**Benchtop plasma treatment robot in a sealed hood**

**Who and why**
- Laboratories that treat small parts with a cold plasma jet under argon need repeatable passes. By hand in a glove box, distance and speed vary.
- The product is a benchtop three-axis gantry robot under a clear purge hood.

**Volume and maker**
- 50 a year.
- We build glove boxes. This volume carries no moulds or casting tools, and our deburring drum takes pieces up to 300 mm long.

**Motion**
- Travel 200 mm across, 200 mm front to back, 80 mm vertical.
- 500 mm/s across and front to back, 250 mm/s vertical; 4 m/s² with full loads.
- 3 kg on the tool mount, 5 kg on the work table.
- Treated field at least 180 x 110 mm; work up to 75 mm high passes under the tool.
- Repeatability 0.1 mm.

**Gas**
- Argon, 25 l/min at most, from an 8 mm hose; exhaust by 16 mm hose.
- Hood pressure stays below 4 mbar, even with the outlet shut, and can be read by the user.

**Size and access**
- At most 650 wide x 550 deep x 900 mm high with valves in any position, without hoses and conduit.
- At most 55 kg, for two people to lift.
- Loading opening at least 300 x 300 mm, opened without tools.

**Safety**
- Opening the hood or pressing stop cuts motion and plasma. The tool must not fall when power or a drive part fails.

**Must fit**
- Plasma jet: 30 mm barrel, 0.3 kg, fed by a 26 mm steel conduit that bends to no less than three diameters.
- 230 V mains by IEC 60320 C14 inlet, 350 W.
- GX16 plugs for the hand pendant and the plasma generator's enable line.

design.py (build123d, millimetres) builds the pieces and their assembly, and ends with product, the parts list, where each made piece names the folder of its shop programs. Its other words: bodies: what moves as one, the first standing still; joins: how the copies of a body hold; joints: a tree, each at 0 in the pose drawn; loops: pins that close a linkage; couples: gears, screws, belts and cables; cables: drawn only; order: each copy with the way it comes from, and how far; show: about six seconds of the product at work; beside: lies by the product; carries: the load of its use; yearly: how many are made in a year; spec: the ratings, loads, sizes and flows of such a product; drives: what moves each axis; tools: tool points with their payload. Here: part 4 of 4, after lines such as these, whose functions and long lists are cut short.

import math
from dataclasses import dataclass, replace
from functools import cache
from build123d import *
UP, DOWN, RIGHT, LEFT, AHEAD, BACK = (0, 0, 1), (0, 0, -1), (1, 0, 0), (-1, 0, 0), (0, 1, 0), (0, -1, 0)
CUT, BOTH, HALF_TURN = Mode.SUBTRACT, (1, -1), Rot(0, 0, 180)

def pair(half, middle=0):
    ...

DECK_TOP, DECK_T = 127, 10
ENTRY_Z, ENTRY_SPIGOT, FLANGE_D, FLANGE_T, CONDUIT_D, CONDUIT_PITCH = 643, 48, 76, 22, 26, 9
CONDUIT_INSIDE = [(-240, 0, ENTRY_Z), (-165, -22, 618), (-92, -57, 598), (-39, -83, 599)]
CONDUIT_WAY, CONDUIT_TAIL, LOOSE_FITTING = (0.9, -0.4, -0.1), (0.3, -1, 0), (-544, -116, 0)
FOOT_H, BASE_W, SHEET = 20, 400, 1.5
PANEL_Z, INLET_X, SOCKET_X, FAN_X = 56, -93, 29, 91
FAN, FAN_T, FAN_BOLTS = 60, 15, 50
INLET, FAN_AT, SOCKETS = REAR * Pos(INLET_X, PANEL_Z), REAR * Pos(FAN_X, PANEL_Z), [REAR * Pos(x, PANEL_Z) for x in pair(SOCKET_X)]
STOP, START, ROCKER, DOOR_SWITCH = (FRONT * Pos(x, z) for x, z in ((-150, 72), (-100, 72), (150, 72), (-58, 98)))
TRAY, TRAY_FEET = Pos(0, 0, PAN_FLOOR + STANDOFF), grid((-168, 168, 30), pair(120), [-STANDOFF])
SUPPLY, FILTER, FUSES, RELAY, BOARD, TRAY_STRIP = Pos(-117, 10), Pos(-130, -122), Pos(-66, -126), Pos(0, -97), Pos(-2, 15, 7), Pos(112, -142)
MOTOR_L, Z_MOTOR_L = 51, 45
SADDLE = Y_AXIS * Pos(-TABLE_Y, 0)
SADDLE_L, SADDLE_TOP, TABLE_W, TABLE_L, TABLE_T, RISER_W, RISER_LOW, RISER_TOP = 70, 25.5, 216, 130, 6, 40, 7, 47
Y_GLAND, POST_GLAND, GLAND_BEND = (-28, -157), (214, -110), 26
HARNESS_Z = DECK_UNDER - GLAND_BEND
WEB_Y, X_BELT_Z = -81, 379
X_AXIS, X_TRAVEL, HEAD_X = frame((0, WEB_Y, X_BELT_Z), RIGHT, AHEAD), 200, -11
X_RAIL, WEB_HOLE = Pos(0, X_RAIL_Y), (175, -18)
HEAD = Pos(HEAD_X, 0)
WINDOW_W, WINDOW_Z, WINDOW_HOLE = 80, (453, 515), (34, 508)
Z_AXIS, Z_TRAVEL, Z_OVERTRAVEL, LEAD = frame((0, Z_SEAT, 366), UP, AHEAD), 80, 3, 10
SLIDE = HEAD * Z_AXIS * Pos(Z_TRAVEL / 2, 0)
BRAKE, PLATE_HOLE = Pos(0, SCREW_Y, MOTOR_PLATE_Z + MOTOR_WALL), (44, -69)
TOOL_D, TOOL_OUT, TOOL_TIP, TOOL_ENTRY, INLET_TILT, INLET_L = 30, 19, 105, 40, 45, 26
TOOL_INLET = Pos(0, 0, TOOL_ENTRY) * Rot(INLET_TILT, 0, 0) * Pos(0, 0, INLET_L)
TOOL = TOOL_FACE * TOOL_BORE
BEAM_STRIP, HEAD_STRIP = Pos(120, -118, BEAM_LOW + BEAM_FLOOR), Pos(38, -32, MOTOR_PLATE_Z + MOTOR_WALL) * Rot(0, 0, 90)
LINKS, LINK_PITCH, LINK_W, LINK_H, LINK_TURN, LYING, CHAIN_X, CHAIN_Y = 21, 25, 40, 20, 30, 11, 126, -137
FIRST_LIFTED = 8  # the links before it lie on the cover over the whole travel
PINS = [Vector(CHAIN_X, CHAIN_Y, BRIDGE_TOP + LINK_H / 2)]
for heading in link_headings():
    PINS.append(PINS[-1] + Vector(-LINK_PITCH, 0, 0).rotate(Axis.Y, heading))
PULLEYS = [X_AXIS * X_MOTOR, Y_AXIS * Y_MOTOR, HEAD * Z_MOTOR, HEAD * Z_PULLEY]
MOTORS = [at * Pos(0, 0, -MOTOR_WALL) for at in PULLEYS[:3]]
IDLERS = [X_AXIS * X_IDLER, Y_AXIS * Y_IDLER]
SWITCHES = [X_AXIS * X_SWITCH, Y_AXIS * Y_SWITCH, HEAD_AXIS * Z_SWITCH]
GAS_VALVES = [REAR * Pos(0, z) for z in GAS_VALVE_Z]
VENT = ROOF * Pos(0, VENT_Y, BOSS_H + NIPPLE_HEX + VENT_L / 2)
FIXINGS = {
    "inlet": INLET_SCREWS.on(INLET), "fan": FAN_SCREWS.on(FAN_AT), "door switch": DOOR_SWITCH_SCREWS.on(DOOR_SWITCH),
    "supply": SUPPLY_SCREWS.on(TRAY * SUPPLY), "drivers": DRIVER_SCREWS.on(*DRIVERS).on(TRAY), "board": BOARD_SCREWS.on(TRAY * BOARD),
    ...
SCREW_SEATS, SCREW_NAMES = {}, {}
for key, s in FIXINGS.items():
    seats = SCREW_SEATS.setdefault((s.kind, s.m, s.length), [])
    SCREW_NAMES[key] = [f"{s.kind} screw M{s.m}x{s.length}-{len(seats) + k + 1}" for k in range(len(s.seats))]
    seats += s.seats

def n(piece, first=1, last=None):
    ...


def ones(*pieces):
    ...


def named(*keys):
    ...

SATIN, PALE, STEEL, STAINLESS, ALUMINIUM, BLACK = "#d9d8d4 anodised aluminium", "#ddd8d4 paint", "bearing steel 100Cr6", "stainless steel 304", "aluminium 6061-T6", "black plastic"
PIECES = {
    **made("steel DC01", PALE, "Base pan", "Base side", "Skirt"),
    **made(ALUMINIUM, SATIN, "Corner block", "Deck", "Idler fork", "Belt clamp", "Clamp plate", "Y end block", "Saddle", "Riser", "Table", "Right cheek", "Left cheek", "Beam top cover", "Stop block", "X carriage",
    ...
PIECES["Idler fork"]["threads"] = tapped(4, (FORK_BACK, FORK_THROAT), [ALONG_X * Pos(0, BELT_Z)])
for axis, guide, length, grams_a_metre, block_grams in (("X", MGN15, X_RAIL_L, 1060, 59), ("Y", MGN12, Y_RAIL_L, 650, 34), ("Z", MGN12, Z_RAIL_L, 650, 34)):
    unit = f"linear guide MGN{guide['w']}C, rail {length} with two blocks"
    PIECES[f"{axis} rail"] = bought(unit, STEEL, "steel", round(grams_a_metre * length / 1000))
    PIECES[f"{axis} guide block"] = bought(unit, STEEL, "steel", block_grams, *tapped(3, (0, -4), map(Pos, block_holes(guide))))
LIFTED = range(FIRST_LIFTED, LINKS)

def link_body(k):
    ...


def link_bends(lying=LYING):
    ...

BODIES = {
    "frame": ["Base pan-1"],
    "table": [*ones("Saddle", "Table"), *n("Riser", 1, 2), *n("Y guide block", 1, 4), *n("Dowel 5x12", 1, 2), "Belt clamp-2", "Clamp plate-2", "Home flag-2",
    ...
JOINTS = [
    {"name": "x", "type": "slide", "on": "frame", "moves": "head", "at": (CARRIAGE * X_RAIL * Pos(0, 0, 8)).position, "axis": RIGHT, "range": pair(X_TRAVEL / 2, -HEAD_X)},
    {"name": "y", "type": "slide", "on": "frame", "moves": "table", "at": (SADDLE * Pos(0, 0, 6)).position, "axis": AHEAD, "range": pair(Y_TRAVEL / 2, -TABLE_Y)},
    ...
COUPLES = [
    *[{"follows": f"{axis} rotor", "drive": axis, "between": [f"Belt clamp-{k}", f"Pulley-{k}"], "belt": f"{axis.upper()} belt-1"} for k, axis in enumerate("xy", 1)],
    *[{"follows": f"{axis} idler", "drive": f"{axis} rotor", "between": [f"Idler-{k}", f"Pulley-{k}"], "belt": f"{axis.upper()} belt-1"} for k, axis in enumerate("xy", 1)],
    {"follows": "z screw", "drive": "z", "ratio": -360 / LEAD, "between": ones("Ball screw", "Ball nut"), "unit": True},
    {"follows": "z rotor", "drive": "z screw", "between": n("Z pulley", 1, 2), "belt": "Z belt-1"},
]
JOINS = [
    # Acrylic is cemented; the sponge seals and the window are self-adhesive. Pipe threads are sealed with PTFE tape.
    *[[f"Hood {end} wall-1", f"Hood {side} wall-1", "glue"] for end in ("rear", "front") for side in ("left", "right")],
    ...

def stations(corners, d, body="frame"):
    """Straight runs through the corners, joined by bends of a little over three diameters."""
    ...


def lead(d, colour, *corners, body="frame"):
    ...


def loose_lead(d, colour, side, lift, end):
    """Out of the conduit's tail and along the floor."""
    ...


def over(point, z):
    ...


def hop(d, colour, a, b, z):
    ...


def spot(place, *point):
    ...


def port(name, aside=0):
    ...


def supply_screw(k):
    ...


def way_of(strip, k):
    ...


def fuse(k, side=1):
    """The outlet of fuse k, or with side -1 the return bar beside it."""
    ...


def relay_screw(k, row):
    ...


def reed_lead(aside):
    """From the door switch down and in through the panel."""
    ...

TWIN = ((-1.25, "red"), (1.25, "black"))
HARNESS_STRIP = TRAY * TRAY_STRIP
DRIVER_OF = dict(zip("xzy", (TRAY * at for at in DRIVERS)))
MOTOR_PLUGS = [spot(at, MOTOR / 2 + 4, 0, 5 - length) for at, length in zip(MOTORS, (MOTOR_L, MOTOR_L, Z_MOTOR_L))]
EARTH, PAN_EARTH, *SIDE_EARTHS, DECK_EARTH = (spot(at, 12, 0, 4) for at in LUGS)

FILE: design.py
WINDOW_X, JET_INLET = HEAD_X + WINDOW_HOLE[0], SLIDE * TOOL * TOOL_INLET
# 230 V, 2 A: inlet, mains switch with its breaker in the live core, filter, supply; the earth goes to its stud and on to the supply.
# A second stud in the pan earths the deck and both sides, on faces that are masked from the coat.
# 24 V, 14.6 A from the supply to the fuse block in 2.5 mm2; from there the controller by a 2 A fuse, and each driver by a 4 A fuse and its own contact of the stop relay, in 0.75 mm2.
# 5 V, 0.2 A from the controller's regulator, for its processor, the drivers' step inputs and, by a resettable 0.5 A fuse, the pendant.
# X motor 2.8 A, Z motor 3 A: drivers 1 and 2 (4.2 A), harness strip, harness (8 x 0.5 and 6 x 0.14 mm2) in the right post, beam strip; Z goes on by the chain cable (4 x 0.5 and 5 x 0.25 mm2, tied to both chain ends) and the head strip.
# Y motor 2.8 A: driver 3, by its own four cores. No axis has an encoder. The drivers' alarm outputs lie in series on a controller input: a trip stops all axes and drops the brake.
# Brake 0.2 A: the controller's brake switch, by harness and chain cable. Fan 0.1 A: the controller's fan plug.
# Home switches, 24 V: the controller's home inputs; X and Z by the harness, Y through the small gland to the harness strip.
# Stop button and door switch lie in series in both channels of the stop relay: either cuts the drivers and, by the fourth contact, drops the brake and the tool's enable (0.5 A fuse on the controller).
# The relay stays off until Start is pressed and let go, and will not reset with a welded contact. Start's second contact goes to the controller, which begins a job only at a further press.
# Pendant, at the round socket: 1 +5 V, 2 TX, 3 RX, 4 ground. The generator's enable, at the tool socket: 1 +24 V from the stop relay, 2 its switched return.
# The tray is wired before the deck goes on; the deck's leads plug in by the open right side.
CABLES = [
    lead(2, "brown", spot(INLET, -7, -2, -26), (-100, -150, 54), (-100, -150, 110), (-140, -150, 110), (-140, 135, 110), (-140, 135, 72), spot(ROCKER, -10, 0, -40)),

    lead(2, "brown", spot(ROCKER, 10, 0, -40), (-160, 135, 72), (-160, 135, 110), (-160, -130, 110), (-160, -130, 72), (-138, -130, 72), spot(TRAY * FILTER, -8, -8, 24)),
    lead(2, "blue", spot(INLET, 7, -2, -26), (-86, -130, 54), (-86, -130, 69), (-120, -130, 69), spot(TRAY * FILTER, 10, -8, 24)),
    hop(2, "brown", spot(TRAY * FILTER, -8, 8, 24), supply_screw(1), 65),
    hop(2, "blue", spot(TRAY * FILTER, 10, 8, 24), supply_screw(2), 65),
    lead(2, "#9ab820", spot(INLET, 0, 2, -26), (-93, -155, 58), (-93, -155, 40), over(EARTH, 40), EARTH),
    hop(2, "#9ab820", EARTH, supply_screw(3), 80),
    hop(2, "#9ab820", PAN_EARTH, DECK_EARTH, 98),
    *[lead(2, "#9ab820", DECK_EARTH, over(DECK_EARTH, 106), (178 * s, DECK_EARTH[1], 106), (178 * s, -70, 106), (178 * s, *lug[1:]), lug) for s, lug in zip(BOTH, SIDE_EARTHS)],
    hop(3, "black", supply_screw(5), fuse(0.7, -1), 76),
    hop(3, "red", supply_screw(8), fuse(0.6, 0), 67),
    *[hop(2, colour, fuse(1, side), port("supply", s), 84) for side, (s, colour) in zip(BOTH, TWIN)],
    *[hop(2.5, "red", fuse(k + 2), relay_screw(k + 6, -1), 86 + 3 * k) for k in range(3)],
    *[hop(2.5, "red", relay_screw(k + 6, 1), spot(at, 12, 32, 22), 86) for k, at in enumerate(DRIVER_OF.values())],
    *[hop(2.5, "black", fuse(k + 2, -1), spot(at, 7, 32, 22), 95) for k, at in enumerate(DRIVER_OF.values())],
    *[hop(4, "grey", port(f"{axis} step"), spot(at, -23, 32, 22), 69) for axis, at in DRIVER_OF.items()],
    *[hop(5, "black", spot(DRIVER_OF[axis], 30, 32, 22), way_of(HARNESS_STRIP, 8 - k), 75 + 7 * k) for k, axis in enumerate("xz")],
    lead(5, "black", MOTOR_PLUGS[1], (0, 90, MOTOR_PLUGS[1][2]), (138, 117, 88), spot(DRIVER_OF["y"], 30, 32, 22)),
    *[hop(1.5, colour, port("brake", s), way_of(HARNESS_STRIP, 5.5 + s / 2.5), 81) for s, colour in TWIN],
    *[hop(4, "grey", port(name), way_of(HARNESS_STRIP, k), 91) for name, k in (("homes", 3), ("y home", 2))],
    lead(4, "grey", way_of(HARNESS_STRIP, 1), over(way_of(HARNESS_STRIP, 1), 78), (*Y_GLAND, 78), (*Y_GLAND, DECK_TOP + 11), spot(SWITCHES[1], 3.5, -4.5, 11)),
    *[lead(1.5, colour, port("fan", s), over(port("fan", s), 81), (s - 12, s - 156, 81), (FAN_X + s, s - 156, 81), (FAN_X + s, s - 156, PANEL_Z), spot(FAN_AT, s, 0, -SHEET - FAN_T)) for s, colour in TWIN],
    *[lead(4, "grey", port(name), over(port(name), 100), (x, -150, 100), (x, -150, PANEL_Z), spot(at, 0, 0, -12)) for name, x, at in zip(("pendant", "tool"), pair(SOCKET_X + 8), SOCKETS)],
    lead(4, "grey", port("start"), over(port("start"), 96), (100, 140, 96), (100, 140, 72), spot(START, 0, 0, -26)),
    lead(3, "yellow", relay_screw(4, 1), over(relay_screw(4, 1), 106), (96, 140, 106), (96, 140, 72), spot(START, 4, 0, -26)),
    lead(3, "yellow", relay_screw(3, 1), over(relay_screw(3, 1), 103), (145, 100, 103), (145, 130, 72), spot(STOP, 5, 0, -40)),
    lead(2, "yellow", spot(STOP, -5, 0, -40), (155, 134, 72), (155, 134, 86), (59, 150, 86), *reed_lead(-1)[::-1]),
    lead(2, "yellow", *reed_lead(1), (56, 135, 86), (50, 110, 110), over(relay_screw(2, 1), 110), relay_screw(2, 1)),
    hop(4, "yellow", relay_screw(1, 1), port("stop"), 105),
    lead(8, "black", way_of(HARNESS_STRIP, 4), over(way_of(HARNESS_STRIP, 4), HARNESS_Z), (156, POST_GLAND[1], HARNESS_Z), (*POST_GLAND, HARNESS_Z), (*POST_GLAND, 376), over(way_of(BEAM_STRIP, 8), 376), way_of(BEAM_STRIP, 8)),
    lead(5, "black", MOTOR_PLUGS[0], over(way_of(BEAM_STRIP, 1), X_BELT_Z), way_of(BEAM_STRIP, 1)),
    lead(4, "grey", spot(SWITCHES[0], 3.5, 4.5, 11), spot(X_AXIS, *WEB_HOLE, 11), spot(X_AXIS, *WEB_HOLE, -22), over(way_of(BEAM_STRIP, 6), 397), way_of(BEAM_STRIP, 6)),
    {"d": 7, "finish": BLACK, "through": [
        *stations([way_of(BEAM_STRIP, 3), over(way_of(BEAM_STRIP, 3), 372), (163, -133, 374), (163, -133, PINS[0].Z), PINS[0]], 7),
        *[[link_body(k), (PINS[k] + PINS[k + 1]) / 2, (PINS[k + 1] - PINS[k]).normalized()] for k in range(FIRST_LIFTED - 1, LINKS)],
        *stations([PINS[-1] + Vector(12, 0, 0), (WINDOW_X, CHAIN_Y, WINDOW_HOLE[1]), over(way_of(HEAD * HEAD_STRIP, 2), WINDOW_HOLE[1]), way_of(HEAD * HEAD_STRIP, 2)], 7, "head")]},
    lead(4, "black", MOTOR_PLUGS[2], spot(MOTORS[2], 50, 0, 5 - Z_MOTOR_L), over(way_of(HEAD * HEAD_STRIP, 8), MOTOR_PLUGS[2][2]), way_of(HEAD * HEAD_STRIP, 8), body="head"),
    *[lead(1.5, colour, spot(HEAD * BRAKE, 18, s, 23), over(way_of(HEAD * HEAD_STRIP, 6.5 + s / 2.5), 494), way_of(HEAD * HEAD_STRIP, 6.5 + s / 2.5), body="head") for s, colour in TWIN],
    lead(4, "grey", spot(SWITCHES[2], 3.5, 4.5, 8), spot(HEAD, 44, -30, 447), spot(HEAD, *PLATE_HOLE, 447), spot(HEAD, *PLATE_HOLE, 499), over(way_of(HEAD * HEAD_STRIP, 4), 499), way_of(HEAD * HEAD_STRIP, 4), body="head"),
    # The inner conduit hangs free, 560 long; the farthest corner of X and Z takes 530 at bends of three diameters. Its loop, without the ribs
    {"d": CONDUIT_D - 1, "finish": "stainless steel", "through": [["frame", CONDUIT_INSIDE[-1], CONDUIT_WAY], ["head", (86, -20, 516), (-0.15, 0.75, -0.65)], ["slide", JET_INLET.position, -JET_INLET.z_axis.direction]]},
    *[loose_lead(*wire) for wire in ((9, "#c0282c", 0, 0, (-280, -140)), (5, "black", -7, 0, (-278, -165)), (3, "#b8b020", -4, 8, (-335, -222)), (5, "light grey", 7, 0, (-312, -110)))],
]


# ---------------------------------------------------------------- product: order of assembly
def put(copies, way=None, travel=60):
    return {"put": [copies] if isinstance(copies, str) else copies, **({"from": way, "travel": travel} if way else {})}


def wind(copy, how="wound"):
    return {"put": [copy], "in_place": how}


def drive(*keys):
    return [put(SCREW_NAMES[key], FIXINGS[key].seats[0].z_axis.direction, FIXINGS[key].length + FIXINGS[key].sink + 2) for key in keys]


def mount(copies, *keys, travel=60):
    """Puts copies on from the side that their screws come from, and drives these."""
    return [put(copies, FIXINGS[keys[0]].seats[0].z_axis.direction, travel), *drive(*keys)]


def group(name, *steps):
    return {"group": name, "steps": list(steps)}


def motor_group(axis, k, motor, pulley):
    at = PULLEYS[k - 1]
    return group(f"{axis} motor", put(motor), put(pulley, at.z_axis.direction, 30), put(f"Set screw M4x5-{k}", at.x_axis.direction, 10))


def idler_group(axis, k):
    at = IDLERS[k - 1]
    return group(f"{axis} idler", put(f"Idler fork-{k}"), put([f"Idler-{k}", f"Idler sleeve-{k}"], -at.x_axis.direction, 30), put(f"Idler pin-{k}", at.z_axis.direction, 30))


def belt_steps(axis, k):
    """The open belt is threaded through the fork and round the pulley; the clamp is closed on its ends, and then it is tensioned."""
    out, across = IDLERS[k - 1].z_axis.direction, IDLERS[k - 1].y_axis.direction
    return [wind(f"{axis.upper()} belt-1", "threaded"), {"put": [f"Belt clamp-{k}"], "path": [3 * across, 30 * out]}, *mount(f"Clamp plate-{k}", f"{axis} pinch", travel=10),
            put(f"Thin nut M4-{k}", out, 25), *drive(f"{axis} tension")]


BASE_STEPS = [
    put("Base pan-1"), put([*n("Earth stud", 1, 2), *n("Foot", 1, 4)], DOWN, 20), put(n("Clinch nut M4", 7, 8), BACK, 10),
    put([*n("Nut M8", 1, 4), *n("Earth lug", 1, 2)], UP, 15), put(n("Lock nut M4", 5, 6), UP, 15),
    *mount("Mains inlet-1", "inlet"), put(n("Lock nut M3", 1, 2), AHEAD, 25), put("Fan-1", AHEAD), *mount("Fan guard-1", "fan"), put(n("Lock nut M4", 1, 4), AHEAD, 15),
    put(ones("Round socket", "Tool socket"), BACK), put(n("Panel nut M16", 1, 2), AHEAD, 20),
    put(ones("Stop button", "Start button", "Mains switch", "Panel grommet"), AHEAD), put(["Panel nut M22-1", "Panel nut M16-3"], BACK),
    group("reed", put("Door switch-1"), put("Panel nut M12-1", UP)),
    group("door switch", put("Switch bracket-1"), put("@reed", UP), put("Panel nut M12-2", DOWN)), *mount("@door switch", "door switch"),
    group("electrics", put("Electrics tray-1"), put([*n("Standoff M3", 1, 6), *n("Clinch nut M4", 9, 14)], DOWN, 15), put(n("Standoff M4", 1, 6), UP, 15),
          put("Power supply-1", UP), *drive("supply"), *mount(n("Stepper driver", 1, 3), "drivers"),
          *mount(ones("Mains filter", "Fuse block", "Terminal strip"), "tray parts"), *mount("Stop relay-1", "relay"), *mount("Controller board-1", "board")),
    {"put": ["@electrics"], "path": [[0, -5, 0], [0, 0, 120]]}, *drive("tray"),
    motor_group("y", 2, ["Stepper stator-2", "Stepper rotor-2"], "Pulley-2"),
    *[group(f"post {k}", put(f"Post-{k}"), put(n("Dowel 5x12", 2 * k + 3, 2 * k + 4), DOWN, 15), put(f"Dowel 5x12-{k + 8}", UP, 15)) for k in (1, 2)],
    group("deck", put("Deck-1"), put(ones("Large deck gland", "Small deck gland", "Motor O-ring"), DOWN), put("@y motor", DOWN),
          *mount(n("Bonded washer M4", 1, 4), "y motor"), put("@post 1", UP), put("@post 2", UP), *mount(n("Bonded washer M5", 1, 8), "post feet"),
          *mount("Earth lug-5", "deck earth"), *mount(n("Corner block", 1, 4), "corners")),
    put("@deck", UP, 120), *drive("lips"),
    *mount(n("Latch keeper", 1, 2), "rear keepers"), *mount(n("Latch keeper", 3, 4), "front keepers"), put("Hood seal-1", UP, 220),
]
# The sides stay off until the harness is drawn in and its gland is tight.
CLOSING_STEPS = [
    *[group(f"side {k}", put(f"Base side-{k}"), put(n("Clinch nut M4", 3 * k - 2, 3 * k), UP, 10), put(f"Earth stud-{k + 2}", out), put(f"Earth lug-{k + 2}", inward), put(f"Lock nut M4-{k + 6}", inward))
      for k, out, inward in ((1, RIGHT, LEFT), (2, LEFT, RIGHT))],
    put("@side 1", RIGHT, 80), put("@side 2", LEFT, 80), *drive("side tops", "side feet"), put("Relief valve-1", DOWN, 20),
    {"put": ["Skirt-1"], "path": [[0, 0, -30], [70, 0, 0]]}, {"put": ["Skirt-2"], "path": [[0, 0, -30], [-70, 0, 0]]}, *drive("skirts"),
]
Y_STEPS = [
    *mount(n("Y rail", 1, 2), "y rails"), put(["Y guide block-1", "Y guide block-3"], AHEAD, 125), put(["Y guide block-2", "Y guide block-4"], BACK, 180),
    *mount("Home switch-2", "y switch"), idler_group("y", 2), put("@y idler", UP), *mount(n("Y end block", 1, 2), "y ends"),
    put("Buffer-3", AHEAD, 10), put("Buffer-4", BACK, 10), *belt_steps("y", 2),
    group("saddle", put("Saddle-1"), *mount("Home flag-2", "y flag")),
    *mount("@saddle", "saddle", "y clamp"), *mount("Y guard-1", "y guard 1"), *mount("Y guard-2", "y guard 2"),
    *mount("Y cover-1", "y cover"), *mount(n("Riser", 1, 2), "risers"), put(n("Dowel 5x12", 1, 2), UP), *mount("Table-1", "table"),
]
X_STEPS = [
    motor_group("x", 1, ["Stepper stator-1", "Stepper rotor-1"], "Pulley-1"), idler_group("x", 1),
    group("carriage", put("X carriage-1"), put(n("Dowel 4x12", 1, 2), AHEAD), *mount("Home flag-1", "x flag")),
    group("beam", put("Beam-1"), put("Beam grommet-1", UP, 15), put("Web grommet-1", AHEAD, 20)),
    *mount("@beam", "post tops"), *mount("Terminal strip-2", "beam strip"), {"put": ["@x motor"], "path": [[0, -2, 0], [0, 0, 80]]}, *drive("x motor"),
    *mount("X rail-1", "x rail"), {"put": ["X guide block-1"], "path": [[212, 0, 0], [0, 50, 0]]}, {"put": ["X guide block-2"], "path": [[166, 0, 0], [0, 50, 0]]},
    *mount(n("Stop block", 1, 2), "x stops"), put("Buffer-1", LEFT, 10), put("Buffer-2", RIGHT, 10), *mount("Home switch-1", "x switch"), put("@x idler", AHEAD),
    *mount("Right cheek-1", "right cheek", "right web"), *mount("Left cheek-1", "left cheek", "left web"), *belt_steps("x", 1),
    *mount("@carriage", "carriage", "x clamp"), *mount("Beam front cover-1", "right front cover", "left front cover"), *mount("Beam top cover-1", "top cover"),
    *mount("Right end cover-1", "right end cover"), *mount("Left end cover-1", "left end cover"),
]
Z_STEPS = [
    motor_group("z", 3, ones("Z stepper stator", "Z stepper rotor"), "Z pulley-1"),
    group("z drive", put("Motor plate-1"), put("Web grommet-2", UP), put("Short buffer-2", DOWN), put("@z motor", UP), *mount("Terminal strip-3", "head strip")),
    group("bearings", put("Bearing block-1"), put(n("Dowel 4x12", 3, 4), BACK), *[put([f"Thrust bearing inner-{k}", f"Thrust bearing outer-{k}"], UP) for k in (1, 2)], *mount("Bearing retainer-1", "retainer")),
    group("spindle", put("Z slide-1"), put(n("Dowel 4x12", 5, 6), AHEAD), *mount("Home flag-3", "z flag"), *mount(ones("Ball screw", "Ball nut"), "nut", travel=190), put("@bearings", UP, 90),
          put("Screw spacer-1", UP, 70), put("Screw lock nut-1", UP, 70), put("Z pulley-2", UP), put("Set screw M4x5-4", RIGHT, 10)),
    group("head foot", put("Head foot-1"), put("Short buffer-1", UP)),
    group("head rear", put("Head rear cover-1"), put("Head window-1", AHEAD)),
    group("head", put("Head back-1"), *mount("Z rail-1", "z rail"), put(n("Z guide block", 1, 2), UP, 100), *mount("Home switch-3", "z switch"),
          put("@spindle", AHEAD), *drive("bearing block", "slide"), *mount("Right head side-1", "right back"), *mount("Left head side-1", "left back"), *mount("@head foot", "head foot"),
          # The endless Z belt is hung on the screw's pulley as the plate goes on; the loose motor is then drawn back against it and tightened.
          put("@z drive", UP, 100), wind("Z belt-1"), *drive("right plate", "left plate"), put(n("Nut M4", 1, 4), DOWN, 10), *drive("z motor"),
          *mount(ones("Brake", "Brake disc"), "brake"), put("@head rear", BACK, 70), *drive("head rear"), *mount("Head cap-1", "head cap")),
    *mount("@head", "wings", travel=80), *mount("Head front cover-1", "head front"), *mount("Tool plate-1", "tool plate"), put(n("Dowel 5x12", 3, 4), AHEAD),
    *mount("Tool holder-1", "tool holder"), put("Plasma jet-1", AHEAD), *mount("Tool cap-1", "tool cap"),
    group("chain bracket", put("Chain bracket-1"), *mount("Chain moving end-1", "moving end")),
    *mount("@chain bracket", "bracket"), *mount("Chain fixed end-1", "fixed end"), *[wind(link, "opened") for link in n("Chain link", 1, LINKS)],  # the chain comes snapped together
]
HOOD_STEPS = [
    group("hood", put("Hood roof-1"), put(ones("Hood left wall", "Hood right wall"), DOWN), put("Hood rear wall-1", BACK), put("Hood front wall-1", AHEAD),
          put(ones("Vent boss", "Gauge boss"), UP), put("Conduit flange-1", RIGHT), put(ones("Conduit gland", "Conduit gland seal"), LEFT),
          put("Hex nipple-1", UP), put(ones("Vent valve", "Vent valve ball", "Vent valve grip"), UP), put("Hose tail-1", UP),
          put([*ones("Gauge stem", "Gauge case", "Gauge dial", "Gauge pointer", "Gauge glass", "Gauge gasket", "Gauge bezel", "Gauge plug"), *n("Gauge case screw", 1, 2)], UP),
          *[put([f"Gas valve-{k}", f"Gas valve plug-{k}", f"Gas valve handle-{k}"], BACK) for k in (1, 2, 3)],
          put(n("Sleeve nut M4", 1, 4), AHEAD, 20), put(n("Sleeve nut M4", 5, 8), BACK, 20),
          *mount(n("Bonded washer M6", 1, 8), "studs"), put(named("key stud"), BACK), put([*n("Stop nut", 1, 8), "Door gasket-1"], AHEAD)),
    put("@hood", UP, 420),
    *[{"put": [f"Latch {part}-{k}" for part in ("base", "lever", "grip", "bail")], "path": [[0, 0, -4], [0, -40 if k < 3 else 40, 0]]} for k in range(1, 5)], *drive("rear latches", "front latches"),
    wind("Conduit-1", "threaded"), wind("Conduit barrier-1", "poured"), wind("Inner conduit-1", "threaded"), group("door", put("Door-1"), put("Door magnet-1", DOWN)),
    put("@door", AHEAD), put(n("Nylon washer M6", 1, 8), AHEAD), put(n("Star knob", 1, 8), AHEAD), put("Conduit fitting-1", UP),
]


# ---------------------------------------------------------------- product: the show
def head_at(x):
    rest, bends = link_bends(), link_bends(LYING - x / (2 * LINK_PITCH))
    return {"x": x, **{link_body(k): bends[k] - rest[k] for k in LIFTED if k not in (13, 14, 18)}}


def move(seconds, joints):
    return {"move": joints, "seconds": seconds}


product = {
    "name": "Benchtop three-axis gantry robot under an acrylic purge hood",
    "yearly": 50,
    "pieces": PIECES,
    "bodies": BODIES,
    "joins": JOINS,
    "joints": JOINTS,
    "loops": [{"between": [link_body(LINKS - 1), "head"], "at": PINS[-1], "axis": AHEAD}],
    "couples": COUPLES,
    # X, Y: 0.57 N m at 500 rpm and 1.0 holding on a pitch radius of 9.55. Z: 0.3 N m at 1500 rpm and 0.6 on a lead of 10, at 85%.
    # With their payloads, each has enough left for 4 m/s2: X then asks 40 N with the drag of chain and conduit, and Z 0.18 N m with all that turns.
    "drives": [{"joint": "x", "by": ["Stepper stator-1", "Stepper rotor-1"], "rated": 60, "peak": 105, "speed": 500},
               {"joint": "y", "by": ["Stepper stator-2", "Stepper rotor-2"], "rated": 60, "peak": 105, "speed": 500},
               {"joint": "z", "by": ones("Z stepper stator", "Z stepper rotor"), "rated": 160, "peak": 320, "speed": 250, "brake": True}],
    # The jet comes down to 8 over the table and covers 200 of its width and all 130 of its length; the rest of Y takes the table out from under it.
    "tools": [{"on": "Plasma jet-1", "at": spot(SLIDE * TOOL, 0, 0, -TOOL_TIP), "payload_kg": 3},
              {"on": "Table-1", "at": spot(SADDLE, 0, 0, RISER_TOP + TABLE_T), "payload_kg": 5}],
    "cables": CABLES,
    "order": BASE_STEPS + Y_STEPS + X_STEPS + Z_STEPS + CLOSING_STEPS + HOOD_STEPS,
    "show": [move(0.6, {"fill valve": 90, "vent valve": 90}), move(0.6, {**head_at(-50), "y": 65}), move(0.6, {"z": -Z_TRAVEL}),
             move(0.7, {"y": -55}), move(0.4, head_at(0)), move(0.7, {"y": 65}), move(0.4, head_at(50)), move(0.7, {"y": -55}), move(0.4, head_at(100)),
             move(0.6, {"z": 0, "y": -130}), move(0.4, {**head_at(50), "y": -65}), move(0.5, {**head_at(0), "y": 0, "fill valve": 0, "vent valve": 0})],
    "carries": [{"on": ["Table-1"], "newtons": 50}],
    "beside": ["Conduit fitting-1"],
    "spec": {"grams": 45000, "volts": 230, "watts": 350,
             "flows": [{"of": "argon", "bar": 0.0025, "in": spot(GAS_VALVES[0], 0, 0, 58), "out": spot(VENT, 0, 0, 56), "open": {"fill valve": 90, "vent valve": 90}, "shut": {"fill valve": 0, "vent valve": 0}, "bore": 4}]},
}
